Hand-over note: mantel clock with a turning crystal ornament

I visited a gift retailer with shops in eleven towns. They sell wedding and retirement presents and want a battery mantel clock with hour, minute and second hands and a cut-crystal ornament that turns slowly inside the case. It should look like a piece of period furniture with gold fittings. Light must reach the ornament from behind as well as from the front.

**Numbers**
- 6,000 a year.
- Cost ex works: at most 120 euros, packed.

**Size and handling**
- Shelves start at 150 mm deep, so the clock may be 145 mm deep at most. The shop's display bays allow 290 mm in width and 410 mm in height, handle included.
- At most 3.5 kg with batteries. Older customers will lift it.
- It has a carrying handle on top. People snatch things up, so the handle and all that hangs on it must bear three times the clock's weight.

**Use**
- Read from across a living room: at least 95 mm of dial in view.
- Within two minutes a month.
- The ornament makes 1 to 4 turns a minute, without visible jerks, and must not upset the timekeeping.
- A year on one set of ordinary batteries from any supermarket.
- The owner changes batteries, sets the hands and dusts the crystals without tools.

**Surroundings**
- Heated living rooms, 10 to 35 °C, with 35 to 65% relative humidity between winter and summer. No splitting, and no joints working loose.

They have no preference on how it is built or who supplies the parts. They would like to see a first sample before the autumn fair.

The designer's answer:

**What the note asks of the structure**

Three times 3.5 kg is 3 x 3.5 x 9.81 = 103 N. I design the handle and everything under it for 120 N. The humidity range matters as much: mahogany, which gives the furniture look, moves about 1% across the grain between 35 and 65%. Every joint between wood and metal has to allow for that.

**Dial above, ornament below**

A drum with 110.6 mm of dial in view is 129 mm across. The ornament sweeps 77 mm. Side by side they need 206 mm, but the curved ends take 101 mm of the width, so a 290 mm case leaves 189 mm. With the ornament in front of the dial, the head (41 mm with its hands), the ornament (77 mm) and the panes and rims (35 mm) add up to 153 mm, over the 145 mm limit. Stacked, they fit a room 245 mm high. With base, top and handle the clock is 255 x 128 x 368 mm.

**An open oval stack, tied by two rods**

A glued wooden box would shut out the light and fight its own grain. I stack the case instead: a 36 mm mahogany base, an aluminium trim, two curved mahogany sides with upright grain, a second trim and a 17.5 mm top. Two 5 mm brass tie rods at the ends hold it together. Four more brass rods stand at the corners of the panes.

The tie rods, pillars and handle screws all stand on the centre line, so swelling in depth doesn't shift them. The dowels sit 19 mm off it and move 0.19 mm; their holes in the trims leave 0.25 mm. Wave washers under the nuts follow the 26 mm of base that the rods clamp, which moves about 0.3 mm. The top isn't followed yet: it can dry 0.18 mm thinner than the end posts' spigots, which stand on the trim, and sit loose. They must be shortened, and the washers' travel and the pressure on the wood worked out again.

**The lifting path**

The handle is an 8 mm brass rod. Taken as a simple beam, it sees 120 x 118 / 4 = 3,540 N mm, or 70 N/mm² in mid-span, and nominally less in the grooves; its brass yields near 110 even when soft. Two M4 screws take the pull into the top. The top pushes up on the shoulders of two end posts, and these pull on the tie rods: 60 N on 14.2 mm² of M5 thread is 4 N/mm². The most heavily pressed wood is under those shoulders, 60 N on 26 mm², or 2.3 N/mm². Mahogany bears about 7 across the grain; the whole 120 N on one post would make 4.6.

**A head that looks like brass**

The drum has about 38,000 mm² of skin. With a 2 mm wall that is 0.65 kg in brass and 0.08 kg in ABS. Mass and cost both point to metallised ABS for drum, rear cover, bezel, pillars, plinth and the ornament's frame. Brass stays for the handle and for the turned parts.

**One motor design, used twice**

Two minutes a month is 46 parts per million, which calls for a quartz movement. A two-pole rotor makes half a turn each second. Meshes of 12:48 and 8:60 bring that to 1 rpm, 8:64 and 8:60 to one turn an hour, and 15:45 and 10:40 to one in twelve hours.

Driving the ornament from this train would put its drag on the timekeeping, so it gets its own motor in the base. The drive uses the same housing, plate, lid, rotor, wheels and laminations: six moulds and one die serve both, which helps the cost. Pulsed twice a second, its rotor turns at 60 rpm and its shaft at 60 / 30 = 2 rpm.

**Turning steps into a glide**

That shaft jumps 6° at a time. A pin on it pushes the leg of a soft spring that hangs on the ornament's stem. The spring is 0.2 mm wire with 18 free coils of 2.95 mm mean diameter: 190,000 x 0.2⁴ / (64 x 2.95 x 18) = 0.09 N mm per radian. A step adds only about 0.01 N mm, so the heavy crystals aren't jerked. A 683 ball bearing in the plinth carries the weight, and a hole in the drum steadies the stem.

**Two cells in the base**

Each coil has 1,500 ohms and draws 2 mA at most from 3 V. Three pulses of 3/64 s each second average 0.28 mA, or 2.5 Ah a year, about what an alkaline AA cell holds. A single AA would have to give twice the current for the same power and would last half a year. A D cell would do, but at 34 mm it would take nearly the whole thickness of the base. So two AA cells in series lie beside the drive, behind a hatch with two thumb screws. The drive with its screw heads is 20.8 mm high, which sets the 22 mm pockets and leaves 14 mm of wood above them.

**A back that slides away**

A hinged door would show its hinges and catch through the clear back. I use a 3 mm acrylic pane whose tongues run in grooves of the two trims. Seen from the front, it slides out to the right and frees the whole opening for dusting. Behind it, a 36 mm hole in the rear cover gives finger and thumb access to the setting wheel. Shut, the pane is gripped by pads of soft silicone, 30 Shore A, with lips 2.7 mm apart. At 60 Shore A it would need about 10 N to slide, by estimate, and 29 N x 73 / 196 = 11 N at its finger hole tips the clock. The soft grade has a modulus of about 1.1 N/mm² against 3.6, so the pane slides at about 10 x 1.1 / 3.6 = 3.1 N, or 4.6 N with the thickest sheet. With the thinnest, the pads still hold 1.5 N, a little more than the pane's weight of 1.3 N. The front pane is bent glass in the same pads, with 0.6 mm of head room so that it never carries the top.

**Making it at 6,000 a year**

- Base, top and sides are routed, which suits the ovals and needs round inside corners.
- Trims are laser-cut, with milled rims and grooves, then anodised.
- Posts, rods, feet and stem are turned from free-cutting brass. The handle is bent from a more ductile one.
- ABS shells are moulded with walls near 2 mm and draft. Wheels are moulded in acetal.
- Hands and laminations are stamped.
- Bought: glass, crystals, coils, magnets, cell holder, bearing and screws.

**Order of assembly**

Movement and drive are built first. The movement, dial and hands go into the drum, and the ornament into its plinth. The base takes feet, floor trim, plinth, drive and cell holder, then pillars, head and the leads up the left pillar. Rear cover, sides, rods, front pane and upper trim follow. The top comes down with its tie rods, which are nutted from below. Cells, hatch and back pane are last.

**Check against the note**

- Size: met, 255 x 128 x 368 mm against 290 x 145 x 410.
- Mass: about 3.0 kg by estimate; to be weighed.
- Handle at three times the weight: met by calculation, with at most 4.6 N/mm² on wood that bears 7; to be worked out again once the end posts' spigots are shortened.
- Dial: met, 110.6 mm in view, at least 95 asked.
- Light from behind: met, through the clear back pane.
- Two minutes a month: to be tested. The quartz crystal and the driver chip, for 2.2 to 3.2 V, are still to be chosen.
- Ornament speed: met, 2 rpm, within 1 to 4. Smoothness: to be tested.
- Timekeeping undisturbed: separate motors, but shared cells; to be tested on weak ones.
- A year on one set: to be tested. The sum above only just reaches it; I expect 13 to 15 months, because the coil current falls with the cells' voltage. If it falls short, the drive's pulses must be shorter.
- No tools: met for cells, hands and dusting.
- Room temperature and humidity: wood movement is allowed for at the joints, save under the end posts; to be tested once that is changed.
- Cost: not costed, so 120 euros packed isn't shown; parts, assembly and packing have to be priced. Metallised ABS and the shared motor parts serve it.
- First sample before the autumn fair: not shown; the parts' lead times have to be set against its date.

Two things about the back pane have to be tested as well: that it slides at 5 N or less, under half the tipping pull, and that its soft pads keep it shut while the clock is carried. If they don't, it needs a catch.

Weak spots that remain:
- The pads' grip depends on sheet between 2.85 and 3.15 mm thick, so it must be extruded, not cast.
- The wheels' pivots need ±0.03 mm, and with all play taken up the teeth only just hand over from one pair to the next. This stays open: the overlap has to be worked out at the tolerance limits, and the centre distances reduced if it fails.
- Plate and lid fit closely on the housing's posts and may need a push.
- The case isn't sealed, so some dust gets in.

design.py (build123d, millimetres) builds the pieces and their assembly, and ends with product, the parts list, where each made piece names the folder of its shop programs. Part 1 of 2:

FILE: design.py
"""Quartz mantel clock in an oval wooden case, with a rotating crystal ornament."""
from math import acos, asin, atan2, cos, degrees, hypot, pi, radians, sin, sqrt, tan

from build123d import *


# Case. All outlines are insets of one oval, drawn with three radii.
WIDTH, DEPTH, END_R, SHOULDER_R, FRONT_R = 255, 128, 35, 90, 255
END_X, FRONT_Y = WIDTH / 2 - END_R, FRONT_R - DEPTH / 2
TOP_INSET, TIER_INSET, TRIM_INSET, SIDE_INSET, PANE_INSET = 1.5, 2, 4, 13.7, 12
FOOT_D, FOOT_H, BASE_H, TIER_H, TRIM_T, SIDE_H, TOP_H = 18, 15, 36, 14.5, 4.76, 245, 17.5
EDGE_R, QUIRK_H, QUIRK_DEPTH = 1.5, 1.6, 1
BASE_TOP = FOOT_H + BASE_H
FLOOR = BASE_TOP + TRIM_T
CEILING = FLOOR + SIDE_H
TOP_Z = CEILING + TRIM_T
ROOF = TOP_Z + TOP_H
FEET = [(x, y) for y in (-42, 42) for x in (-73, 73)]
SOLE_D, SOLE_T, TRIM_EDGE = 6, 1, 0.5  # rubber soles
STUD_RELIEF, INSERT_D, INSERT_HOLE, INSERT_L = (3, 1.5), 5.6, 5.5, 8  # M4 studs in brass bushes
SIDE_X, LINER_T, LINER_Y = 77, 0.46, 37
COVE_R, SIDE_HOLES = 18, [(18, -19), (18, 19)]  # from the side's flat face
SIDE_FIXINGS = [(s * (SIDE_X + x), y) for s in (-1, 1) for x, y in SIDE_HOLES]
DOWEL_D, DOWEL_L, DOWEL_IN_BOARD, DOWEL_IN_SIDE = 6, 30, 11, 16
ROD_D, ROD_L, SPIGOT_D, SPIGOT_L = 5, SIDE_H - 0.5, 3, 4
FRONT_RODS, TIE_RODS = [(-78.5, -40), (78.5, -40)], [(-116.5, 0), (116.5, 0)]
REAR_RODS = [(x, -y) for x, y in FRONT_RODS]
NUT_BORE_D, NUT_BORE_H, TIE_L, TIE_THREAD = 14, 10, 297, 12
FLUTE_D = 9.525  # 3/8 in; keeps the side's lacquer clear of the tie rod
DRIVE_POCKET, CELL_POCKET, COUPLING_HOLE = (-30, 30, -26, 27.5), (-34, 34, -51.5, -17), 14
HATCH, HATCH_T, HATCH_SCREWS = (-48, 48, -54, 31, 10), 2, [(-41.5, -24), (41.5, -24)]
PANE_T, PANE_X, PANE_ROOM, PAD_X, PAD_L, PAD_BASE = 3, 74.6, 1, 57, 20, 2.2
PANE_HEAD = 0.6  # the pads' lips grip the pane; it stands in the lower pads and has head room in the upper ones

# Back pane: its tongues run in grooves of the trims, and two pads grip them when it is shut; it slides out sideways
BACK_W, BACK_T, BACK_Y, BACK_R, BACK_ROOM = 154, 3, 45.5, 1, 0.8
TRACK_W, TRACK_DEPTH, TRACK_OUT = 3.7, TRIM_T - PAD_BASE, 90
TONGUE_X, GRIP_D, GRIP_Z = 63, 18, 140  # tongues and finger hole
PAD_WINDOW = (PAD_L + 1, PANE_T + 2 * PANE_ROOM, 0.5)
BACK_PAD = (PAD_WINDOW[0] / 2 - TONGUE_X, BACK_Y)
TAB_W, RUNNER_X = 3, TONGUE_X - PAD_WINDOW[0] - 1  # only a short tab at the end of each tongue enters the pad

# Supply: a holder for two IEC R6 (AA) cells lies in the base, and two leads run up the left pillar
HOLDER_L, HOLDER_W, HOLDER_H, HOLDER_WALL, HOLDER_AT = 58, 32, 15.5, 1.5, (2.5, -34)
CELL_D, CELL_L, CELL_Y, CELL_Z, CELL_END, LUG_L = 14.3, 50.3, 7.5, 8.8, 27, 3
HOLDER_SCREWS = [(HOLDER_AT[0], HOLDER_AT[1] + side * CELL_Y) for side in (-1, 1)]
LEAD_D, LEAD_SLOT, LEAD_HOLE, CHANNEL_W, CHANNEL_DEPTH = 0.8, 2.6, (-29.5, -34), 7.938, 4  # a channel of 5/16 in under the floor trim

# Handle and rails, heights above the top
HANDLE_D, HANDLE_X, HANDLE_Z, HANDLE_R, HANDLE_THREAD = 8, 59, 41, 20, 10
GROOVES, GROOVE_W, GROOVE_DEPTH = (-29, -27, 27, 29), 0.8, 0.5
POST_D, POST_H, POST_SEAT, END_POST_D, END_POST_H = 12, 15.5, 13, 10, 14
RAIL_D, RAIL_Z = 6, 8.8
RAIL_SEAT, END_SEAT = 3.5, 1.5  # hole floors from the posts' axes
END_SPIGOT_D, END_SPIGOT_L, END_THREAD = 8, TOP_H, 11  # the spigot stands on the top trim and spares the wood
HANDLE_POSTS = [(-HANDLE_X, 0), (HANDLE_X, 0)]
RAIL_L = TIE_RODS[1][0] - HANDLE_X - RAIL_SEAT - END_SEAT - 0.4

# Head
DIAL_Z, DRUM_R, DRUM_FRONT, DRUM_BACK, DRUM_EDGE, SEAM, WALL = 215, 64.5, 14, 16, 4.5, 0.4, 2
PILLAR_X, PILLAR_W, PILLAR_DEPTH, PILLAR_H = 56, 16, 18, 106
PILLARS = [(-PILLAR_X, 0), (PILLAR_X, 0)]
LEG_W, LEG_DEPTH, LEG_DROP = 14.2, 8.1, DIAL_Z - FLOOR - PILLAR_H
PILOT_D, PILOT_H, LEG_FLOOR = 7.6, 1.2, 3.3  # a pilot on each pillar centres the head over the stem
DRUM_SCREWS, FINGER_HOLE = [(0, 50), (-44, -26), (44, -26)], 36
BEZEL_IN, BEZEL_OUT, BEZEL_H, BEZEL_PEGS = 55.3, 59.8, 3.8, 58
DIAL_R, DIAL_T, DIAL_HOLE = 56.5, 0.61, 8
RING_IN, RING_OUT, RING_T, TICK_IN, TICK_OUT, TICK_W, TICK_DEPTH = 32.5, 52, 0.76, 34.5, 50, 0.4, 0.3
RING_BEVEL, BEVEL_ANGLE = 0.5, 30  # bright-cut rims
HOUR_AT, MINUTE_AT, SECOND_AT = 67, 70, 85  # clockwise from twelve
HAND_T, COLLAR_H, NEEDLE_T, NEEDLE_COLLAR, NEEDLE_GRIP = 0.46, 1, 0.3, 0.5, 0.04

# Ornament
PLINTH_W, PLINTH_CORNER, PLINTH_H, PLINTH_DECK, MIRROR_T = 75, 6.5, 8.5, 6.2, 2
PLINTH_SCREWS, BEARING_Z = [(-18, 0), (18, 0)], 5.2
ORNAMENT_Z, ORNAMENT_AT = 67, 8
CUP_AT, CUP_D, CUP_H, CUP_FLOOR = 26.5, 13.5, 4.4, 2
FLANGE_R, FLANGE_Z, FLANGE_T, HUB_H, HUB_SEAT = 11.5, 10, 2.5, 26, 16
ARM_T, ARM_IN, ARM_OUT = 3, 6, 9.5
PEAR_AT, PEAR_TILT, PEAR_R, PEAR_MIDDLE, PEAR_TIP, PEAR_T, PEAR_LAND = (17.5, 19.5), 13, 11.5, 10, 5.5, 12, 2.5
ROSETTE_D, PETAL_D, PETALS, STRAP_W, STRAP_T, STRAP_L = 7, 2.2, 8, 5, 1.1, 8.5
PIN_D, PIN_L = 1.6, PEAR_LAND - 0.1  # two pins on each rosette
STEM_D, STEM_TIP, STEM_JOURNAL, STEM_PIVOT, STEM_TOP = 6, -13, -5.6, 85.5, 91  # from the bearing's top face

# Coupling: a torsion spring hangs on the stem, and a pin on the drive's shaft comes round and pushes its leg
SPRING_WIRE, SPRING_R, SPRING_PITCH, SPRING_COILS, SPRING_LEG, SPRING_GRIP = 0.2, 1.475, 0.3, 24, 5.5, 1.8
SPRING_L = SPRING_COILS * SPRING_PITCH + SPRING_WIRE
DRIVER_D, DRIVER_HUB, DOG_AT, DOG_D, DOG_H = 10.4, 5, 4, 1.4, 6

# Movement, with z from the housing's front face to the lid; the ornament drive shares its pieces
CASE_X, CASE_LOW, CASE_HIGH, CASE_H, CASE_WALL = 29, -16, 26.5, 17.5, 1.5
EARS, EAR_Z, EAR_T = [(-36, 0), (36, 0)], 6, 2
POSTS, BOARD_POSTS = [(23.7, 21.2), (-14, -10.6)], [(9.5, -11.3), (-20.5, -5.6)]
CASE_POST_D, POST_HOLE, BUSH_D, BUSH_L = 4.6, 4.52, 7.9, 4
PLATE_Z, PLATE_T, ROTOR_TOP, SHAKE, WHEEL_T = 7.6, 1.5, 14.4, 0.15, 1
PLATE_X, PLATE_TOP, PIPE_FLOOR = CASE_X - CASE_WALL - 0.5, PLATE_Z + PLATE_T, PLATE_Z + 0.5
HOUR_Z, SETTING_Z, IDLER_Z, CENTRE_Z, THIRD_Z, ROTOR_Z, SECONDS_Z, INTER_Z = 2, 3.2, 3.5, 5, 9.6, 11.8, 11.2, 12.8  # front faces of the wheels
THIRD_LOW = CENTRE_Z - 0.3
PIVOT_D, PIVOT_L, ARBOR_D, PLAY, PIPE_PLAY, BUSH_PLAY, LEAD_IN, CLUTCH_GRIP = 1.2, 1.8, 1.6, 0.08, 0.16, 0.18, 0.2, 0.3
PIVOT_HOLE, SOCKET_L, NOSE_HOLE = PIVOT_D + PLAY, PIVOT_L + 2 * SHAKE, 1.4
MAGNET_D, MAGNET_BORE, MAGNET_H, ROTOR_COLLAR = 6, 2, 2, 3.4
SHAFT_Z, SHAFT_L, NEEDLE_Z = -11.4, 27.6, -10.6
HOUR_SEAT, MINUTE_SEAT, HOUR_END, MINUTE_END = 5.5, 3.5, -6.6, -9  # push-on hand seats
HOUR_PIPE, MINUTE_PIPE = 5.8, 3.68  # at their roots
MOVEMENT_Y, DRIVE_DEPTH = -11.7, 22
STATOR_Z, LAMINATION_T, STATOR_LEG, STATOR_GAP, STATOR_BORE, POLE_BACK, POLE_OFFSET = 10.3, 0.5, 4.5, 3, 7.6, 0.65, 0.08
STATOR_T, COIL_OHMS, COIL_TURNS = 2 * LAMINATION_T, 1500, 7000
STATOR_TIP, STATOR_YOKE, STATOR_PEGS = 7.7, -19, [(-4.2, 5.8), (4.2, 5.8), (-2, -21.25)]  # fit one way up only
COIL_X, COIL_FROM, COIL_TO, COIL_PIN_Y = (STATOR_GAP + STATOR_LEG) / 2, -18.5, -4, -17.75
BOARD_Z, BOARD_T, SUPPLY_PADS = 14.2, 0.8, [(23.5, -11.5), (20.5, -11.5)]  # plus, minus
THUMB_Z, THUMB_D, THUMB_H, THUMB_SEAT = CASE_H - SHAKE - WHEEL_T, 7.4, 8, 3

# Meshes as pinion teeth, wheel teeth and centre distance
ROTOR_MESH, SECONDS_MESH, THIRD_MESH, CENTRE_MESH = (12, 48, 12), (8, 60, 13.6), (8, 64, 14.4), (8, 60, 14.4)
IDLER_MESH, HOUR_MESH, SETTING_MESH = (15, 45, 12), (10, 40, 12), (13, 45, 11.6)
INTER_DIR, ROTOR_DIR, THIRD_DIR, IDLER_DIR, SETTING_DIR = 60, -10, 150, 80, 132
PRESSURE, SHIFT, THINNING = radians(20), 0.5, 0.12


def polar(r, angle, centre=(0, 0)):
    return centre[0] + r * cos(radians(angle)), centre[1] + r * sin(radians(angle))


CENTRE = (0, 0)
INTER, THIRD, IDLER = polar(SECONDS_MESH[2], INTER_DIR), polar(THIRD_MESH[2], THIRD_DIR), polar(IDLER_MESH[2], IDLER_DIR)
ROTOR, SETTING = polar(ROTOR_MESH[2], ROTOR_DIR, INTER), polar(SETTING_MESH[2], SETTING_DIR, IDLER)
COIL_PINS = [(ROTOR[0] + COIL_X + dx, ROTOR[1] + COIL_PIN_Y) for dx in (-2.5, 2.5)]
UP = (Align.CENTER, Align.CENTER, Align.MIN)
CUT = Mode.SUBTRACT


# Features

def peg(d, z0, z1, draft=0, mode=Mode.ADD):
    """A round boss, d across at z0, that narrows toward z1."""
    h = abs(z1 - z0)
    with Locations(Location((0, 0, z0), (0 if z1 > z0 else 180, 0, 0))):
        if draft:
            Cone(d / 2, d / 2 - h * tan(radians(draft)), h, align=UP, mode=mode)
        else:
            Cylinder(d / 2, h, align=UP, mode=mode)


def bore(d, z0, z1, draft=0):
    peg(d, z0, z1, draft, CUT)


def slab(sketch, z0, z1, draft=0, mode=Mode.ADD):
    """A sketch at z0, extruded to z1."""
    extrude(sketch.moved(Pos(0, 0, z0)), abs(z1 - z0), dir=(0, 0, 1 if z1 > z0 else -1), taper=draft, mode=mode)


def turned(*points, mode=Mode.ADD):
    """A profile of (radius, z) points, revolved."""
    with BuildSketch(Plane.XZ) as profile:
        Polygon(*points, align=None)
    revolve(profile.sketch, Axis.Z, mode=mode)


def bead(d, h):
    """A round stud with a domed top."""
    with BuildPart() as p:
        peg(d, 0, h)
        fillet(rim(p, h), 0.4 * d)
    return p.part


def rim(part, z):
    """The outer edges of the level face at z."""
    return part.faces().filter_by(Plane.XY).sort_by(lambda f: (round(abs(f.center().Z - z), 3), -f.area))[0].outer_wire().edges()


def panel(x0, x1, y0, y1, r=0):
    with BuildSketch() as s:
        with Locations(((x0 + x1) / 2, (y0 + y1) / 2)):
            RectangleRounded(x1 - x0, y1 - y0, r) if r else Rectangle(x1 - x0, y1 - y0)
    return s.sketch


def oval(inset):
    """Arcs at the ends, in front and behind, and four shoulder arcs that run into them."""
    span, to_front, to_end = hypot(END_X, FRONT_Y), FRONT_R - SHOULDER_R, SHOULDER_R - END_R
    front = degrees(atan2(END_X, FRONT_Y) - acos((span**2 + to_front**2 - to_end**2) / (2 * span * to_front)))
    x, y = polar(to_front, 90 - front, (0, -FRONT_Y))
    end = degrees(atan2(-y, END_X - x))
    with BuildSketch() as s:
        with BuildLine():
            for k in (1, -1):
                CenterArc((k * END_X, 0), END_R - inset, 90 - 90 * k - end, 2 * end)
                CenterArc((0, -k * FRONT_Y), FRONT_R - inset, 90 * k - front, 2 * front)
                mirror(CenterArc((k * x, k * y), SHOULDER_R - inset, 90 - 90 * k + end, 90 - front - end), Plane.YZ)
        make_face()
    return s.sketch


def pane_section(room=0):
    with BuildSketch() as s:
        with Locations((0, FRONT_Y)):
            Circle(FRONT_R - PANE_INSET + room)
            Circle(FRONT_R - PANE_INSET - PANE_T - room, mode=CUT)
        add(panel(-PANE_X - room, PANE_X + room, -DEPTH, 0), mode=Mode.INTERSECT)
        if room:
            fillet(s.vertices(), room)
    return s.sketch


def octagon(inset):
    with BuildSketch() as s:
        Rectangle(PLINTH_W - 2 * inset, PLINTH_W - 2 * inset)
        chamfer(s.vertices(), PLINTH_CORNER - inset * (2 - sqrt(2)))
    return s.sketch


def gear(teeth, module, shift, addendum, first):
    """Involute teeth; the first one points along the angle first."""
    base, root, tip = (module * r for r in (teeth / 2 * cos(PRESSURE), teeth / 2 + shift - 1.25, teeth / 2 + shift + addendum))

    def flank(r, middle, side):
        a = acos(min(base / r, 1))
        half = (pi / 2 + 2 * shift * tan(PRESSURE) - THINNING) / teeth + tan(PRESSURE) - PRESSURE - tan(a) + a
        return polar(r, middle + side * degrees(half))

    low = base if base - root > module / 3 else root
    with BuildLine() as tooth:
        for side in (-1, 1):
            ThreePointArc(*[flank(r, 0, side) for r in (low, (low + tip) / 2, tip)])
            if low > root:
                Line(flank(root, 0, side), flank(low, 0, side))
        Line(flank(tip, 0, -1), flank(tip, 0, 1))
        Line(flank(root, 0, 1), flank(root, 360 / teeth, -1))
    outline = Wire([edge.rotate(Axis.Z, first + k * 360 / teeth) for k in range(teeth) for edge in tooth.edges()])
    with BuildSketch() as s:
        add(Face(outline))
    return s.sketch


def pinion(mesh, toward):
    """A mesh's small gear, with a tooth toward its mate."""
    return gear(mesh[0], 2 * mesh[2] / (mesh[0] + mesh[1]), SHIFT, 0.8, toward)


def wheel(mesh, toward):
    """A mesh's large gear, with a gap toward its mate."""
    return gear(mesh[1], 2 * mesh[2] / (mesh[0] + mesh[1]), -SHIFT, 1, toward + 180 / mesh[1])


# Case

def make_base():
    with BuildPart() as p:
        slab(oval(0), 0, TIER_H)
        fillet(p.edges().filter_by(Plane.XY), EDGE_R)
        slab(oval(TIER_INSET + QUIRK_DEPTH), TIER_H, TIER_H + QUIRK_H)
        slab(oval(TIER_INSET), TIER_H + QUIRK_H, BASE_H)
        fillet(rim(p, BASE_H), EDGE_R)
        for pocket in (DRIVE_POCKET, CELL_POCKET):
            slab(panel(*pocket, 4), 0, DRIVE_DEPTH, mode=CUT)
        shelf = DRIVE_DEPTH - EAR_Z
        slab(panel(EARS[0][0] - 7, EARS[1][0] + 7, -6, 6, 4), 0, shelf, mode=CUT)
        bore(COUPLING_HOLE, DRIVE_DEPTH, BASE_H)
        with Locations(*EARS, *HOLDER_SCREWS):
            bore(2.2, shelf, BASE_H)
        with Locations(LEAD_HOLE):
            bore(CHANNEL_W, DRIVE_DEPTH, BASE_H)
        with BuildSketch(Plane.XY.offset(BASE_H)):
            SlotArc(Edge.make_line(LEAD_HOLE, PILLARS[0]), CHANNEL_W)
        extrude(amount=-CHANNEL_DEPTH, mode=CUT)
        with Locations(*PLINTH_SCREWS):
            bore(7, DRIVE_DEPTH, DRIVE_DEPTH + 3)
            bore(3.4, DRIVE_DEPTH, BASE_H)
        with Locations(*FEET, *HATCH_SCREWS):
            bore(INSERT_HOLE, 0, INSERT_L + 1)
        for places, d in ((TIE_RODS, 5.5), (PILLARS, 4.5)):
            with Locations(*places):
                bore(NUT_BORE_D, 0, NUT_BORE_H)
                bore(d, 0, BASE_H)
        with Locations(*SIDE_FIXINGS):
            bore(DOWEL_D, BASE_H, BASE_H - DOWEL_IN_BOARD)
    return p.part


def make_hatch():
    with BuildPart() as p:
        slab(panel(*HATCH), 0, -HATCH_T, 3)
        for x in (-14, 14):  # ribs keep the cells in their holder
            slab(panel(x - 0.7, x + 0.7, HOLDER_AT[1] - 12, HOLDER_AT[1] + 12), 0, DRIVE_DEPTH - CELL_Z - CELL_D / 2 - 0.5, 1)
        with Locations(*HATCH_SCREWS):
            bore(4.5, 0, -HATCH_T)
    return p.part


def make_top():
    with BuildPart() as p:
        slab(oval(TOP_INSET), 0, TOP_H)
        fillet(p.edges().filter_by(Plane.XY), EDGE_R)
        with Locations(*HANDLE_POSTS):
            bore(4.5, 0, TOP_H)
        with Locations(*TIE_RODS):
            bore(END_SPIGOT_D + 0.2, 0, TOP_H)
        with Locations(*SIDE_FIXINGS):
            bore(DOWEL_D, 0, DOWEL_IN_BOARD)
    return p.part


# Places and diameters of the holes in the trims
TRIM_DRILLED = (FRONT_RODS + REAR_RODS, SPIGOT_D + 0.2)
FLOOR_HOLES = [(TIE_RODS, 5.5), (SIDE_FIXINGS, 6.5), (PLINTH_SCREWS, 6.4), ([CENTRE], COUPLING_HOLE)]
CEILING_HOLES = [(TIE_RODS, 5.5), (SIDE_FIXINGS, 6.5), (HANDLE_POSTS, 11)]
PILLAR_WINDOW, CEILING_WINDOW = (PILLAR_W - 0.8, PILLAR_DEPTH - 0.8, 2), (96, 56, 12)


def trim(holes, windows, window, show_face):
    with BuildPart() as p:
        with BuildSketch():
            add(oval(TRIM_INSET))
            add(pane_section(PANE_ROOM), mode=CUT)
            with Locations(BACK_PAD):
                RectangleRounded(*PAD_WINDOW, mode=CUT)
            with Locations(*windows):
                RectangleRounded(*window, mode=CUT)
            for places, d in [*holes, TRIM_DRILLED]:
                with Locations(*places):
                    Circle(d / 2, mode=CUT)
        extrude(amount=TRIM_T)
        chamfer(rim(p, show_face), TRIM_EDGE)
        slab(panel(BACK_PAD[0], TRACK_OUT, BACK_Y - TRACK_W / 2, BACK_Y + TRACK_W / 2), show_face, abs(show_face - TRACK_DEPTH), mode=CUT)
    return p.part


def make_floor_trim():
    return trim(FLOOR_HOLES, PILLARS, PILLAR_WINDOW, TRIM_T)


def make_top_trim():
    return trim(CEILING_HOLES, [CENTRE], CEILING_WINDOW, 0)


def make_side():
    with BuildPart() as p:
        with BuildSketch():
            with Locations((-SIDE_X, 0)):
                add(oval(SIDE_INSET))
            add(panel(0, DEPTH, -DEPTH, DEPTH), mode=Mode.INTERSECT)
            Circle(COVE_R, mode=CUT)
            with Locations((TIE_RODS[1][0] - SIDE_X, 0)):
                Circle(FLUTE_D / 2, mode=CUT)
        extrude(amount=SIDE_H)
        with Locations(*SIDE_HOLES):
            bore(DOWEL_D, 0, DOWEL_IN_SIDE)
            bore(DOWEL_D, SIDE_H, SIDE_H - DOWEL_IN_SIDE)
    return p.part


LINER = (-SIDE_H / 2 + 0.5, SIDE_H / 2 - 0.5, -LINER_Y, LINER_Y, 1)


def make_liner():
    with BuildPart() as p:
        slab(panel(*LINER), 0, LINER_T)
    return p.part


def make_front_rod():
    with BuildPart() as p:
        peg(SPIGOT_D, -SPIGOT_L, ROD_L + SPIGOT_L)
        chamfer(p.edges().filter_by(GeomType.CIRCLE), 0.4)
        peg(ROD_D, 0, ROD_L)
    return p.part


def make_tie_rod():
    with BuildPart() as p:
        peg(ROD_D, 0, TIE_L)  # M5 at both ends
        chamfer(p.edges().filter_by(GeomType.CIRCLE), 0.6)
    return p.part


def make_pane():
    with BuildPart() as p:
        slab(pane_section(), 0, SIDE_H + 2 * (TRIM_T - PAD_BASE) - PANE_HEAD)
    return p.part


PAD_HALF = [(PANE_T / 2 + PANE_ROOM, 0), (PANE_T / 2 + PANE_ROOM, TRIM_T), (PANE_T / 2 + 0.3, TRIM_T), (PANE_T / 2 - 0.15, TRIM_T - 0.8), (PANE_T / 2 - 0.15, PAD_BASE)]
PAD_SECTION = PAD_HALF + [(-y, z) for y, z in reversed(PAD_HALF)]


def make_pad():
    with BuildPart() as p:
        with BuildSketch(Plane.YZ):
            Polygon(*PAD_SECTION, align=None)
        extrude(amount=PAD_L / 2, both=True)
    return p.part

def back_outline(grow=0):
    tongues = [(x0, x1, -TRACK_DEPTH, SIDE_H + TRACK_DEPTH - BACK_ROOM) for x0, x1 in ((-TONGUE_X, TAB_W - TONGUE_X), (-RUNNER_X, RUNNER_X), (TONGUE_X - TAB_W, TONGUE_X))]
    with BuildSketch() as s:
        for x0, x1, y0, y1 in [(-BACK_W / 2, BACK_W / 2, BACK_ROOM / 2, SIDE_H - BACK_ROOM), *tongues]:
            add(panel(x0 - grow, x1 + grow, y0 - grow, y1 + grow, BACK_R + grow))
    return s.sketch

def make_back_pane():
    with BuildPart() as p:
        slab(back_outline(), 0, BACK_T)
        with Locations((0, GRIP_Z)):
            bore(GRIP_D, 0, BACK_T)
    return p.part


def bun(d, h, neck, neck_h, crown_r, under_r, stud):
    """A round head on a neck, with an M4 stud below z = 0."""
    with BuildPart() as p:
        with BuildSketch(Plane.XZ) as s:
            add(panel(0, d / 2, neck_h, h))
            fillet(s.vertices().sort_by_distance((d, h))[0], crown_r)
            fillet(s.vertices().sort_by_distance((d, 0))[0], under_r)
        revolve(axis=Axis.Z)
        peg(neck, 0, neck_h)
        peg(STUD_RELIEF[0], 0, -stud)
        peg(4, -STUD_RELIEF[1], -stud)
        chamfer(rim(p, -stud), 0.5)
    return p.part


FOOT = (FOOT_D, FOOT_H - SOLE_T, 14, 5, 5.4, 1.8, 6)
KNOB = (12, 9, 8, 3.5, 1, 0.5, 8)  # its rim is knurled


def make_foot():
    return bun(*FOOT)


def make_hatch_screw():
    return bun(*KNOB)


def make_handle():
    with BuildPart() as p:
        with BuildLine(Plane.XZ):
            FilletPolyline((-HANDLE_X, POST_SEAT), (-HANDLE_X, HANDLE_Z), (HANDLE_X, HANDLE_Z), (HANDLE_X, POST_SEAT), radius=HANDLE_R)
        with BuildSketch(Plane.XY.offset(POST_SEAT)):
            with Locations(HANDLE_POSTS[0]):
                Circle(HANDLE_D / 2)
        sweep()
        with BuildSketch(*[Plane((x, 0, HANDLE_Z), z_dir=(1, 0, 0)) for x in GROOVES]):
            Circle(HANDLE_D)
            Circle(HANDLE_D / 2 - GROOVE_DEPTH, mode=CUT)
        extrude(amount=GROOVE_W / 2, both=True, mode=CUT)
        with Locations(*HANDLE_POSTS):
            bore(4, POST_SEAT, POST_SEAT + HANDLE_THREAD)  # M4
            bore(3.3, POST_SEAT, POST_SEAT + HANDLE_THREAD + 1.2)
    return p.part


def rail_hole(floor):
    with Locations(Location((0, 0, RAIL_Z), (0, 90, 0))):
        bore(RAIL_D + 0.1, floor, POST_D)


def make_handle_post():
    with BuildPart() as p:
        peg(POST_D, 0, POST_H)
        chamfer(p.edges().filter_by(GeomType.CIRCLE), 0.5)
        bore(4.5, 0, POST_H)
        bore(HANDLE_D + 0.3, POST_SEAT, POST_H)
        rail_hole(RAIL_SEAT)
    return p.part


def make_end_post():
    with BuildPart() as p:
        peg(END_POST_D, 0, END_POST_H)
        chamfer(rim(p, END_POST_H), 0.6)
        peg(END_SPIGOT_D, 0, -END_SPIGOT_L)
        chamfer(rim(p, -END_SPIGOT_L), 0.4)
        bore(ROD_D, -END_SPIGOT_L, END_THREAD - END_SPIGOT_L)  # M5
        bore(4.2, -END_SPIGOT_L, END_THREAD + 2 - END_SPIGOT_L)
        rail_hole(END_SEAT)
    return p.part


def make_rail():
    with BuildPart() as p:
        peg(RAIL_D, 0, RAIL_L)
        chamfer(p.edges().filter_by(GeomType.CIRCLE), 0.3)
    return p.part


# Head

def make_pillar():
    w, d = PILLAR_W / 2, PILLAR_DEPTH / 2
    with BuildPart() as p:
        slab(panel(-w, w, -d, d, 2.4), 0, PILLAR_H, 0.5)  # tapered
        chamfer(rim(p, PILLAR_H), 0.4)
        slab(panel(-w - 0.4, w + 0.4, -d - 0.4, d + 0.4, 2.8), 0, 1)
        slab(panel(-w + 0.55, w - 0.55, -d + 0.55, d - 0.55, 2), 0, -3)  # spigot
        slab(panel(-w + WALL, w - WALL, -d + WALL, d - WALL, 1.5), -3, PILLAR_H - WALL, 0.5, CUT)
        peg(PILOT_D, PILLAR_H, PILLAR_H + PILOT_H)
        chamfer(rim(p, PILLAR_H + PILOT_H), 0.3)
        bore(4.4, PILLAR_H + PILOT_H, PILLAR_H - WALL - 1)
        slab(panel(-LEAD_SLOT / 2, LEAD_SLOT / 2, -5.8, 5.8, 0.6), PILLAR_H + PILOT_H, PILLAR_H - WALL - 1, mode=CUT)  # for the leads
    return p.part


def drum_outside(depth):
    """Half the drum and its legs, from the seam at z = 0."""
    with BuildPart() as p:
        for x, _ in PILLARS:
            slab(panel(x - LEG_W / 2, x + LEG_W / 2, -LEG_DROP, -4), 0, LEG_DEPTH, 0.5)
        fillet(p.edges().group_by(Axis.Z)[-1].filter_by(Axis.Y), 1.5)
    with BuildPart() as drum:
        peg(2 * DRUM_R, 0, depth, 2)
        fillet(rim(drum, depth), DRUM_EDGE)
        chamfer(rim(drum, 0), SEAM)
        add(p.part)
    return drum.part


def drum_shell(depth):
    with BuildPart() as hollow:
        peg(2 * (DRUM_R - WALL), 0, depth - WALL, 2)
        fillet(rim(hollow, depth - WALL), DRUM_EDGE - WALL)
    with BuildPart() as p:
        add(drum_outside(depth))
        add(hollow.part, mode=CUT)
        for x, _ in PILLARS:  # hollow legs that trap an M4 nut and pass the leads
            slab(panel(x - 5, x + 5, LEG_FLOOR + 4 - LEG_DROP, -20), 0, LEG_DEPTH - WALL, 1, CUT)
            slab(panel(x - 3.7, x + 3.7, LEG_FLOOR - LEG_DROP, LEG_FLOOR + 6 - LEG_DROP), 0, 5, 0.5, CUT)
            slab(panel(x - LEAD_SLOT / 2, x + LEAD_SLOT / 2, -LEG_DROP - 1, LEG_FLOOR + 6 - LEG_DROP), 0, LEG_DEPTH - WALL, 1, CUT)
            with Locations(Location((x, -LEG_DROP, 0), (-90, 0, 0))):
                bore(4.4, -1, LEG_FLOOR + 1)
                bore(PILOT_D + 0.1, -1, PILOT_H + 0.1)
        with Locations(Rot(90, 0, 0)):
            bore(4, DRUM_R - WALL - 1, DRUM_R + 1)  # steadies the stem
    return p.part


def make_drum():
    wall, seat = DRUM_FRONT - WALL, -MOVEMENT_Y - EAR_Z
    with BuildPart() as p:
        add(drum_shell(DRUM_FRONT))
        bore(DIAL_HOLE + 2, wall, DRUM_FRONT)
        with PolarLocations(BEZEL_PEGS, 4, 45):
            bore(2.6, DRUM_FRONT, wall - 1)
        with Locations(*EARS):  # bosses
            peg(6, wall, seat, 1)
            bore(2.4, seat, DRUM_FRONT, 0.5)
        with Locations(*DRUM_SCREWS):
            peg(6.2, wall, -1.5, 1)
            bore(2.4, -1.5, wall - 0.5, 0.5)
    return p.part


def make_rear_cover():
    with BuildPart() as p:
        add(drum_shell(DRUM_BACK))
        with Locations(SETTING):
            bore(FINGER_HOLE, DRUM_BACK, DRUM_BACK - WALL)
        with Locations(*DRUM_SCREWS):
            peg(10, DRUM_BACK - WALL, 0.2, 1)
            bore(7, DRUM_BACK, 3.5, 1)
            bore(6.3, 0, 1.5)
            bore(3.3, 0, 4)
    return p.part


def make_bezel():
    with BuildPart() as p:
        with BuildSketch(Plane.XZ):
            with BuildLine():
                Polyline((BEZEL_IN + 0.8, 2), (BEZEL_IN, 1.8), (BEZEL_IN, DIAL_T), (DIAL_R + 0.2, DIAL_T), (DIAL_R + 0.2, 0), (BEZEL_OUT, 0), (BEZEL_OUT, 2))
                ThreePointArc((BEZEL_OUT, 2), ((BEZEL_IN + 0.8 + BEZEL_OUT) / 2, BEZEL_H), (BEZEL_IN + 0.8, 2))
            make_face()
        revolve(axis=Axis.Z)
        with PolarLocations(BEZEL_PEGS, 4, 45):
            peg(2, 0, -2.5)
    return p.part


def make_dial():
    with BuildPart() as p:
        peg(2 * DIAL_R, 0, DIAL_T)
        bore(DIAL_HOLE, 0, DIAL_T)
    return p.part


TICKS = [(30 * hour, offset) for hour in range(12) for offset in ((-0.5, 0.5) if hour % 3 else (-2.5, -1.5, 1.5, 2.5))]


def make_chapter_ring():
    with BuildPart() as p:
        land, facet = RING_T - RING_BEVEL, RING_BEVEL / tan(radians(BEVEL_ANGLE))
        turned((RING_IN, 0), (RING_OUT, 0), (RING_OUT, land), (RING_OUT - facet, RING_T), (RING_IN + facet, RING_T), (RING_IN, land))
        with BuildSketch(Plane.XY.offset(RING_T)):
            for r in (TICK_OUT, TICK_IN):
                Circle(r + TICK_W / 2)
                Circle(r - TICK_W / 2, mode=CUT)
            for angle, offset in TICKS:
                add(panel(sqrt(TICK_IN**2 - offset**2), sqrt(TICK_OUT**2 - offset**2), offset - TICK_W / 2, offset + TICK_W / 2), rotation=angle)
        extrude(amount=-TICK_DEPTH, mode=CUT)
    return p.part


def hand_outline(hub, spade_at, spade_r, reach):
    with BuildSketch() as s:
        Circle(hub / 2)
        add(panel(0, spade_at, -0.7, 0.7))
        with BuildLine():
            shoulder, waist = polar(spade_r, 65, (spade_at, 0)), (spade_at + 2.7 * spade_r, 0.45)
            ThreePointArc(shoulder, (spade_at - spade_r, 0), (shoulder[0], -shoulder[1]))
            for side in (1, -1):
                RadiusArc((shoulder[0], side * shoulder[1]), (waist[0], side * waist[1]), -side * 25)
            Polyline(waist, (reach, 0.3), (reach, -0.3), (waist[0], -waist[1]))
        make_face()
    return s.sketch


HOUR_HAND, MINUTE_HAND, HAND_GRIP = (9.5, 24.5, 3.2, 36.5), (8, 38, 2.6, 50), 0.08


def hand(sizes, seat):
    with BuildPart() as p:
        slab(hand_outline(*sizes), 0, HAND_T)
        peg(seat - HAND_GRIP + HAND_T, 0, -COLLAR_H)  # drawn collar
        bore(seat - HAND_GRIP, -COLLAR_H, HAND_T)
    return p.part


def make_hour_hand():
    return hand(HOUR_HAND, HOUR_SEAT)


def make_minute_hand():
    return hand(MINUTE_HAND, MINUTE_SEAT)


CAP_D, CAP_RECESS = 8, 0.9


def needle_outline():
    with BuildSketch() as s:
        Polygon((-26, -0.55), (47, -0.25), (47, 0.25), (-26, 0.55), align=None)
        Circle(3)
    return s.sketch


def make_second_hand():
    with BuildPart() as p:
        slab(needle_outline(), 0, NEEDLE_T)
        peg(PIVOT_D - NEEDLE_GRIP + NEEDLE_T, 0, -NEEDLE_COLLAR)  # drawn collar
        bore(PIVOT_D - NEEDLE_GRIP, -NEEDLE_COLLAR, NEEDLE_T)
    return p.part


def make_hand_cap():
    with BuildPart() as p:
        with BuildSketch(Plane.XZ):
            with BuildLine():
                Polyline((0.5, 2.6), (0, 2.6), (0, 0), (CAP_D / 2, 0), (CAP_D / 2, 1.2))
                TangentArc((0.5, 2.6), (CAP_D / 2, 1.2), tangent=(1, 0))
            make_face()
        revolve(axis=Axis.Z)
        bore(NOSE_HOLE, 0, CAP_RECESS)
    return p.part


# Ornament

def make_plinth():
    with BuildPart() as p:
        slab(octagon(0), 0, PLINTH_H, 1)
        chamfer(rim(p, PLINTH_H), 0.6)
        slab(octagon(1.6), PLINTH_H, PLINTH_DECK, mode=CUT)
        slab(octagon(WALL), 0, PLINTH_DECK - 1.8, 1, CUT)
        peg(10.5, PLINTH_DECK - 1, PLINTH_DECK + MIRROR_T)
        bore(6.95, PLINTH_H, BEARING_Z)  # seat of a 683 bearing
        peg(10.5, BEARING_Z, BEARING_Z - 1.6)
        bore(5.8, PLINTH_H, 0)
        with Locations(*PLINTH_SCREWS):
            peg(6.2, PLINTH_DECK - 1.8, -TRIM_T, 0.5)
            bore(2.4, -TRIM_T, PLINTH_DECK - 1.8, 0.5)
    return p.part


def make_plinth_mirror():
    with BuildPart() as p:
        slab(octagon(2.6), 0, MIRROR_T)
        bore(12.5, 0, MIRROR_T)
    return p.part


STEM_Z = FLOOR + BEARING_Z + 3
STEM_STEPS = [(2.2, STEM_TIP), (2.97, STEM_JOURNAL), (4, 0), (STEM_D, ORNAMENT_Z + HUB_SEAT - STEM_Z), (3, STEM_PIVOT)]  # diameter, from z


def make_stem():
    with BuildPart() as p:
        for (d, z0), (_, z1) in zip(STEM_STEPS, STEM_STEPS[1:] + [(0, STEM_TOP)]):
            peg(d, z0, z1)
        chamfer(rim(p, STEM_TIP) + rim(p, STEM_TOP) + rim(p, STEM_JOURNAL), 0.3)
    return p.part


def make_spring():
    """Its top coils are opened by 0.2 and grip the stem's journal; the drive winds them tighter."""
    with BuildPart() as p:
        peg(2 * SPRING_R + SPRING_WIRE, 0, SPRING_L)
        bore(2 * SPRING_R - SPRING_WIRE, 0, SPRING_L)
        slab(panel(0, SPRING_LEG, SPRING_R - SPRING_WIRE / 2 + 0.01, SPRING_R + SPRING_WIRE / 2 - 0.01), 0, SPRING_WIRE)
    return p.part


def make_driver():
    with BuildPart() as p:
        peg(DRIVER_D, 0, -WHEEL_T)
        peg(3.4, -WHEEL_T, -DRIVER_HUB, 1)
        bore(PIVOT_D - NEEDLE_GRIP, -WHEEL_T, -DRIVER_HUB)
        with Locations((DOG_AT, 0)):
            peg(DOG_D, 0, DOG_H - 1.2)
            peg(DOG_D, DOG_H - 1.2, DOG_H, 22)  # pointed, to slip past the leg
    return p.part


SPOKE = [(FLANGE_R, FLANGE_Z + FLANGE_T / 2), (CUP_AT - CUP_D / 2, CUP_H / 2)]  # radius and height of its ends


def make_hub():
    (r0, z0), (r1, z1) = SPOKE
    slope, length = degrees(atan2(z0 - z1, r1 - r0)), hypot(r1 - r0, z0 - z1)
    with BuildPart() as cup:
        turned((0, 0), (CUP_D / 2 - 0.5, 0), (CUP_D / 2, CUP_H / 2), (CUP_D / 2 - 0.3, CUP_H), (0, CUP_H))
    with BuildPart() as p:
        peg(2 * FLANGE_R, FLANGE_Z, FLANGE_Z + FLANGE_T)
        turned((0, FLANGE_Z), (5.8, FLANGE_Z), (5.6, 17), (5.2, 17.5), (5.1, 22), (4.7, 22.5), (4.6, HUB_H), (0, HUB_H))
        with PolarLocations(0, 4):
            with Locations(Location((r0, 0, z0), (0, 90 + slope, 0))):
                peg(2.4, -0.3, length + 0.4)
        with PolarLocations(CUP_AT, 4):
            add(cup.part)
            bore(10.4, CUP_H, CUP_FLOOR)
        with PolarLocations((ARM_IN + ARM_OUT) / 2, 4):
            Box(ARM_OUT - ARM_IN - 0.9, ARM_T + 0.1, 2 * HUB_H, mode=CUT)  # mortises
        bore(STEM_D + 0.4, HUB_H, HUB_SEAT, 0.5)
        bore(3.94, FLANGE_Z, HUB_SEAT)  # grips the stem's knurl
    return p.part


def make_arm():
    foot, scroll, half = FLANGE_Z + FLANGE_T, (26.6, 47), ARM_T / 2
    with BuildPart() as p:
        with BuildSketch(Plane.XY.offset(-half)):
            with BuildLine():
                Polyline((ARM_IN, 34), (ARM_IN, foot), (ARM_OUT, foot), (ARM_OUT, 34))
                Spline((ARM_OUT, 34), (13.5, 46), (22, 49), tangents=((0, 1), (1, -0.1)))
                Polyline((22, 49), (26, 51.5), (22.5, 53))
                ThreePointArc((22.5, 53), (30.4, 58.5), (36.5, 64.5))
                ThreePointArc((36.5, 64.5), (35.5, 69.5), (33, 74))
                Spline((ARM_IN, 34), (10.3, 49.5), (17, 56.8), (26.5, 64.8), (33, 74), tangents=((0, 1), (0.5, 1)))
            make_face()
            with Locations(scroll):
                Circle(5.2)
            with BuildSketch(mode=CUT) as window:
                Polygon((19.5, 55.3), (34.3, 65), (32.6, 69.8), (27.5, 63.2), align=None)
                fillet(window.vertices(), 0.5)
        extrude(amount=ARM_T)
        chamfer([e for e in p.edges().filter_by(Plane.XY) if e.center().Y > foot + 1], 0.4)
        with BuildSketch(Plane.XY.offset(half), Plane.XY.offset(-half)):  # the scroll's spiral
            with BuildLine():
                CenterArc((scroll[0] + 0.5, scroll[1]), 1.2, 0, 180)
                CenterArc((scroll[0] + 1.1, scroll[1]), 1.8, 180, 90)
                CenterArc((scroll[0] + 1.1, scroll[1] + 0.4), 2.2, 270, 90)
                CenterArc((scroll[0], scroll[1] + 0.4), 3.3, 0, 200)
            trace(line_width=0.6)
        extrude(amount=0.4, both=True, mode=CUT)
        slab(panel(ARM_IN + 0.5, ARM_OUT - 0.5, FLANGE_Z, foot), -half, half)  # tenon
        x, y = PEAR_AT[0] - STRAP_L, PEAR_AT[1]  # a boss as thick as the crystal's tip carries two rosettes
        slab(panel(x - STRAP_W / 2, x + STRAP_W / 2, y - STRAP_W / 2, y + STRAP_W / 2, 1), -PEAR_LAND, PEAR_LAND)
        with Locations((x, y)):
            bore(PIN_D + 0.1, -PEAR_LAND, PEAR_LAND)
    return p.part


def make_pear_crystal():
    middle = (PEAR_MIDDLE, 0)
    girdle = [(-PEAR_TIP, 1.5), (-PEAR_TIP, -1.5)] + [polar(PEAR_R, a, middle) for a in range(-120, 121, 30)]
    crown = [polar(0.65 * PEAR_R, a, middle) for a in range(-135, 136, 30)]
    rings = (girdle, 0.6), ([(-PEAR_TIP + 1, 0)], PEAR_LAND + 0.2), (crown, PEAR_T / 3), ([middle], PEAR_T / 2)
    with BuildPart() as p:
        ConvexPolyhedron([(x, y, side * z) for ring, z in rings for x, y in ring for side in (-1, 1)], align=None)
        for side in (-1, 1):
            bore(ROSETTE_D + 1, side * PEAR_LAND, side * PEAR_T)
            slab(panel(-PEAR_TIP, 0, -ROSETTE_D / 2 - 0.5, ROSETTE_D / 2 + 0.5), side * PEAR_LAND, side * PEAR_T, mode=CUT)
        bore(PIN_D + 0.2, -PEAR_T, PEAR_T)
    return p.part


def make_rosette():
    """A flower on a strap; one on each face holds the crystal to its arm."""
    ring = (ROSETTE_D - PETAL_D) / 2
    with BuildPart() as p:
        slab(panel(-STRAP_L - STRAP_W / 2, -1, -STRAP_W / 2, STRAP_W / 2, 1), 0, STRAP_T)
        peg(2 * ring + 0.8, 0, STRAP_T)
        with PolarLocations(ring, PETALS):
            add(bead(PETAL_D, 1.9))
        add(bead(2.8, 2.3))
        with Locations(CENTRE, (-STRAP_L, 0)):
            pivot(0, -PIN_L, PIN_D)
    return p.part


def make_ball_crystal():
    rings = [(4.4, 0), (5, 2.4), (6.4, 4), (5.4, 6.4), (2.6, 8)]
    with BuildPart() as p:
        for pair in (rings[:2], rings[1:]):
            ConvexPolyhedron([(*polar(r, 36 * k + 18 * rings.index((r, z))), z) for r, z in pair for k in range(10)], align=None)
    return p.part


# Movement

def rib(x0, x1, y0, y1, top):
    slab(panel(x0, x1, y0, y1), CASE_WALL, top, 0.5)


def pivot(z0, z1, d=PIVOT_D):
    """A pivot with a lead-in at z1."""
    end = z1 + (LEAD_IN if z1 < z0 else -LEAD_IN)
    peg(d, z0, end)
    peg(d, end, z1, 45)


def socket(z0, z1):
    """A pivot's hole, with a funnel at z0."""
    bore(PIVOT_HOLE, z0, z1)
    bore(PIVOT_HOLE + 2 * LEAD_IN, z0, z0 + (1.5 if z1 > z0 else -1.5) * LEAD_IN, 45)


def post_holes(z0, z1, draft=0):
    """A hole for the housing's first post, and a slot in line with it for the second."""
    (x0, y0), (x1, y1) = POSTS
    with BuildSketch() as slot:
        with Locations(POSTS[1]):
            SlotOverall(POST_HOLE + 0.5, POST_HOLE, rotation=degrees(atan2(y0 - y1, x0 - x1)))
    slab(slot.sketch, z0, z1, draft, CUT)
    with Locations(POSTS[0]):
        bore(POST_HOLE, z0, z1, draft)

def make_housing():
    inner, top = CASE_X - CASE_WALL, EAR_Z + EAR_T
    wall = inner + 0.5
    with BuildPart() as p:
        for z in (0, CASE_H):
            slab(panel(-CASE_X, CASE_X, CASE_LOW, CASE_HIGH, 2.5), top, z, 0.5)
        slab(panel(EARS[0][0] - 4, EARS[1][0] + 4, -4, 4, 3.5), EAR_Z, top)
        slab(panel(-inner, inner, CASE_LOW + CASE_WALL, CASE_HIGH - CASE_WALL, 1), CASE_WALL, CASE_H, -0.5, CUT)
        slab(panel(SUPPLY_PADS[1][0] - 1, SUPPLY_PADS[0][0] + 1, CASE_LOW - 1, CASE_LOW + 2), CASE_H - LEAD_D, CASE_H, mode=CUT)  # the lid grips the leads in this notch
        rib(-wall, 2 - inner, 19, 20.2, PLATE_Z)  # ledges for the middle plate
        rib(inner - 2, wall, -12.2, -11, PLATE_Z)
        for x, y in POSTS:
            rib(x - 0.6, x + 0.6, y - 4.2, y + (4.2 if y > 0 else 2.9), PLATE_Z)
        with Locations(*POSTS):
            peg(CASE_POST_D, CASE_WALL, CASE_H, 0.5)
            bore(1.75, CASE_H, CASE_H - 7)
            bore(2.4, 0, 9, 1)
        with Locations(*EARS):
            bore(3.3, EAR_Z, top)
        with Locations(IDLER):
            pivot(CASE_WALL, IDLER_Z + WHEEL_T, ARBOR_D)
        with Locations(SETTING):
            peg(2.6, CASE_WALL, SETTING_Z - SHAKE)
            pivot(CASE_WALL, SETTING_Z + PIVOT_L, ARBOR_D)
        with Locations(THIRD):
            peg(3.4, CASE_WALL, THIRD_LOW - SHAKE)
            socket(THIRD_LOW - SHAKE, THIRD_LOW - SOCKET_L)
        peg(BUSH_D, 0, -BUSH_L, 0.5)
        bore(HOUR_PIPE + BUSH_PLAY, CASE_WALL, -BUSH_L, 0.5)
    return p.part


def make_middle_plate():
    with BuildPart() as p:
        slab(panel(-PLATE_X, PLATE_X, CASE_LOW + CASE_WALL + 0.2, CASE_HIGH - CASE_WALL - 0.2, 1), PLATE_Z, PLATE_TOP)
        x, y = ROTOR[0] + COIL_X, ROTOR[1]
        slab(panel(x - 5.2, CASE_X, y + COIL_FROM - 0.4, y + COIL_TO + 0.4), PLATE_Z, PLATE_TOP, mode=CUT)
        peg(6, PLATE_Z, PLATE_Z - 1.2)
        bore(MINUTE_SEAT + PIPE_PLAY, PIPE_FLOOR, PLATE_Z - 1.2)
        with Locations(polar(16.5, IDLER_DIR)):
            peg(2, PLATE_Z, IDLER_Z + WHEEL_T + SHAKE)  # holds the idler down
        for places, d in (([CENTRE, INTER, ROTOR], PIVOT_HOLE), ([THIRD], 5.2), ([SETTING], 3 + PIPE_PLAY)):
            with Locations(*places):
                bore(d, PLATE_Z, PLATE_TOP)
        post_holes(PLATE_Z, PLATE_TOP)
        with Locations(*[(ROTOR[0] + x, ROTOR[1] + y) for x, y in STATOR_PEGS]):
            peg(2.8, PLATE_TOP, STATOR_Z)
            pivot(STATOR_Z, STATOR_Z + STATOR_T + 0.4, 1.66)
        with Locations(*BOARD_POSTS):
            peg(3, PLATE_TOP, BOARD_Z, 1)
            peg(1.6, BOARD_Z, BOARD_Z + 1.5)
    return p.part


def make_lid():
    top = CASE_H + CASE_WALL
    with BuildPart() as p:
        slab(panel(-CASE_X, CASE_X, CASE_LOW, CASE_HIGH, 2.5), CASE_H, top)
        for place, z in ((THIRD, THIRD_Z + WHEEL_T), (INTER, INTER_Z + WHEEL_T), (ROTOR, ROTOR_TOP)):  # these wheels run on the lid's pivots
            with Locations(place):
                peg(2.6, CASE_H, z + SHAKE, 1.5)
                pivot(z + SHAKE, z - PIVOT_L + SHAKE)
        peg(3.4, CASE_H, SECONDS_Z + WHEEL_T + SHAKE, 1)
        socket(SECONDS_Z + WHEEL_T + SHAKE, SHAFT_Z + SHAFT_L + SHAKE)
        with Locations(*POSTS):
            peg(6.7, CASE_H, PLATE_TOP + 0.1, 0.5)
            bore(2.6, CASE_H, top)
        post_holes(PLATE_TOP + 0.1, CASE_H, 0.5)
        with Locations(SETTING):
            bore(THUMB_D + 0.3, CASE_H, top)
        stator_peg = (ROTOR[0] + STATOR_PEGS[1][0], ROTOR[1] + STATOR_PEGS[1][1])
        for places, z in ((BOARD_POSTS, BOARD_Z + BOARD_T + 0.1), ([stator_peg], STATOR_Z + STATOR_T + 0.1)):  # keep board and stator on their pegs
            with Locations(*places):
                peg(3.9, CASE_H, z, 1)
                bore(1.9, z, z + 1.5)
        x, y = stator_peg
        slab(panel(x - 0.5, x + 1, y + 1.3, y + 2.9), CASE_H, STATOR_Z + 1.5, 0.5)  # web to the sleeve beside it
    return p.part


def make_rotor():
    """Moulded through its magnet, which it holds from both sides; z = 0 is the magnet's rear face."""
    low, high = PLATE_TOP + SHAKE - ROTOR_Z, ROTOR_TOP - ROTOR_Z
    with BuildPart() as p:
        slab(pinion(ROTOR_MESH, ROTOR_DIR + 180), 0, high)
        peg(MAGNET_BORE, 0, -MAGNET_H)
        peg(ROTOR_COLLAR, low, -MAGNET_H)
        pivot(low, low - PIVOT_L)
        socket(high, high - SOCKET_L)
    return p.part


def make_intermediate_wheel():
    with BuildPart() as p:
        slab(pinion(SECONDS_MESH, INTER_DIR + 180), PLATE_TOP + SHAKE, INTER_Z)
        slab(wheel(ROTOR_MESH, ROTOR_DIR), INTER_Z, INTER_Z + WHEEL_T)
        pivot(PLATE_TOP + SHAKE, PLATE_TOP + SHAKE - PIVOT_L)
        socket(INTER_Z + WHEEL_T, INTER_Z + WHEEL_T - SOCKET_L)
    return p.part


def make_seconds_wheel():
    with BuildPart() as p:
        slab(pinion(THIRD_MESH, THIRD_DIR), PLATE_TOP + SHAKE, SECONDS_Z)
        slab(wheel(SECONDS_MESH, INTER_DIR), SECONDS_Z, SECONDS_Z + WHEEL_T)
        bore(PIVOT_D, PLATE_TOP, CASE_H)  # moulded round the shaft
    return p.part


def make_seconds_shaft():
    with BuildPart() as p:
        peg(PIVOT_D, 0, SHAFT_L)
        chamfer(p.edges().filter_by(GeomType.CIRCLE), 0.2)
    return p.part


def make_third_wheel():
    with BuildPart() as p:
        slab(pinion(CENTRE_MESH, THIRD_DIR + 180), THIRD_LOW, THIRD_Z)
        slab(wheel(THIRD_MESH, THIRD_DIR + 180), THIRD_Z, THIRD_Z + WHEEL_T)
        pivot(THIRD_LOW, THIRD_LOW - PIVOT_L)
        socket(THIRD_Z + WHEEL_T, THIRD_Z + WHEEL_T - SOCKET_L)
    return p.part


def make_centre_wheel():
    with BuildSketch() as seat:
        for side, mode in ((1, Mode.ADD), (-1, Mode.INTERSECT)):
            with Locations((0, side * CLUTCH_GRIP / 2)):
                Circle(MINUTE_SEAT / 2, mode=mode)
    with BuildPart() as p:
        with BuildSketch():
            add(wheel(CENTRE_MESH, THIRD_DIR))
            Circle(8.5, mode=CUT)
            Rectangle(18, 4)  # two spring bars grip the minute pipe, and slip when the hands are set
            Circle(2.8)
            SlotOverall(16, 1.6, mode=CUT)
            add(seat.sketch, mode=CUT)
        extrude(amount=WHEEL_T)
    return p.part


def make_minute_pipe():
    low = HOUR_Z + WHEEL_T + SHAKE
    with BuildPart() as p:
        slab(pinion(IDLER_MESH, IDLER_DIR), low, CENTRE_Z)
        peg(MINUTE_SEAT, CENTRE_Z, PIPE_FLOOR - SHAKE)
        chamfer(rim(p, PIPE_FLOOR - SHAKE), 0.3)
        peg(MINUTE_PIPE, low, HOUR_END - 0.4, 0.5)
        peg(MINUTE_SEAT, HOUR_END, MINUTE_END)
        chamfer(rim(p, MINUTE_END), 0.2)
        bore(1.85, PIPE_FLOOR, HOUR_END, 0.5)
        bore(NOSE_HOLE, HOUR_END, MINUTE_END)
    return p.part


def make_idler():
    with BuildPart() as p:
        slab(pinion(HOUR_MESH, IDLER_DIR + 180), CASE_WALL + SHAKE, IDLER_Z)
        slab(wheel(IDLER_MESH, IDLER_DIR + 180), IDLER_Z, IDLER_Z + WHEEL_T)
        bore(ARBOR_D + PLAY, CASE_WALL, CENTRE_Z)
    return p.part


def make_hour_wheel():
    with BuildPart() as p:
        slab(wheel(HOUR_MESH, IDLER_DIR), HOUR_Z, HOUR_Z + WHEEL_T)
        peg(8, CASE_WALL + SHAKE, HOUR_Z)
        peg(HOUR_PIPE, HOUR_Z, HOUR_END + 1.6, 0.5)
        peg(HOUR_SEAT, HOUR_END + 1.6, HOUR_END)
        bore(MINUTE_PIPE + PIPE_PLAY, HOUR_Z + WHEEL_T, HOUR_END, 0.5)
    return p.part


def flatted(d):
    with BuildSketch() as s:
        Circle(d / 2)
        add(panel(d / 2 - 0.5, d, -d, d), mode=CUT)
    return s.sketch


def make_setting_pinion():
    with BuildPart() as p:
        slab(pinion(SETTING_MESH, SETTING_DIR + 180), SETTING_Z, CENTRE_Z - 0.2)
        peg(3.9, SETTING_Z, PLATE_Z - SHAKE)
        bore(ARBOR_D + PLAY, SETTING_Z, SETTING_Z + SOCKET_L)
        peg(3, PLATE_Z - SHAKE, THUMB_Z, 0.5)
        slab(flatted(2.5), THUMB_Z, THUMB_Z + THUMB_SEAT)
        chamfer(rim(p, THUMB_Z + THUMB_SEAT), 0.3)
    return p.part


def make_thumb_wheel():
    with BuildPart() as p:
        peg(8.8, 0, WHEEL_T)  # this flange lies under the lid
        peg(THUMB_D, WHEEL_T, THUMB_H, 0.5)
        with PolarLocations(THUMB_D / 2 + 0.2, 12):
            bore(1.3, THUMB_SEAT, THUMB_H)
        bore(4.4, THUMB_H, THUMB_SEAT, 1)
        slab(flatted(2.7), 0, THUMB_SEAT, mode=CUT)
    return p.part


def stator_window():
    """The gap between the legs, and two pole faces, set back and offset so that the rotor rests about 45 degrees ahead and steps one way."""
    with BuildSketch() as s:
        add(panel(-STATOR_GAP / 2, STATOR_GAP / 2, STATOR_YOKE, STATOR_TIP + 1, 0.5))
        for side in (-1, 1):
            with BuildLine():
                face = ThreePointArc(*[polar(STATOR_BORE / 2, a + 90 * side, (-POLE_BACK * side, POLE_OFFSET * side)) for a in (0, 90, 180)])
                Line(face @ 0, face @ 1)
            make_face()
    return s.sketch


STATOR_OUTLINE = (-STATOR_GAP / 2 - STATOR_LEG, STATOR_GAP / 2 + STATOR_LEG, STATOR_YOKE - STATOR_LEG, STATOR_TIP, 0.6)


def make_stator():
    """One lamination; each motor has two."""
    with BuildPart() as p:
        slab(panel(*STATOR_OUTLINE), 0, LAMINATION_T)
        slab(stator_window(), 0, LAMINATION_T, mode=CUT)
        with Locations(*STATOR_PEGS):
            bore(1.6, 0, LAMINATION_T)
    return p.part
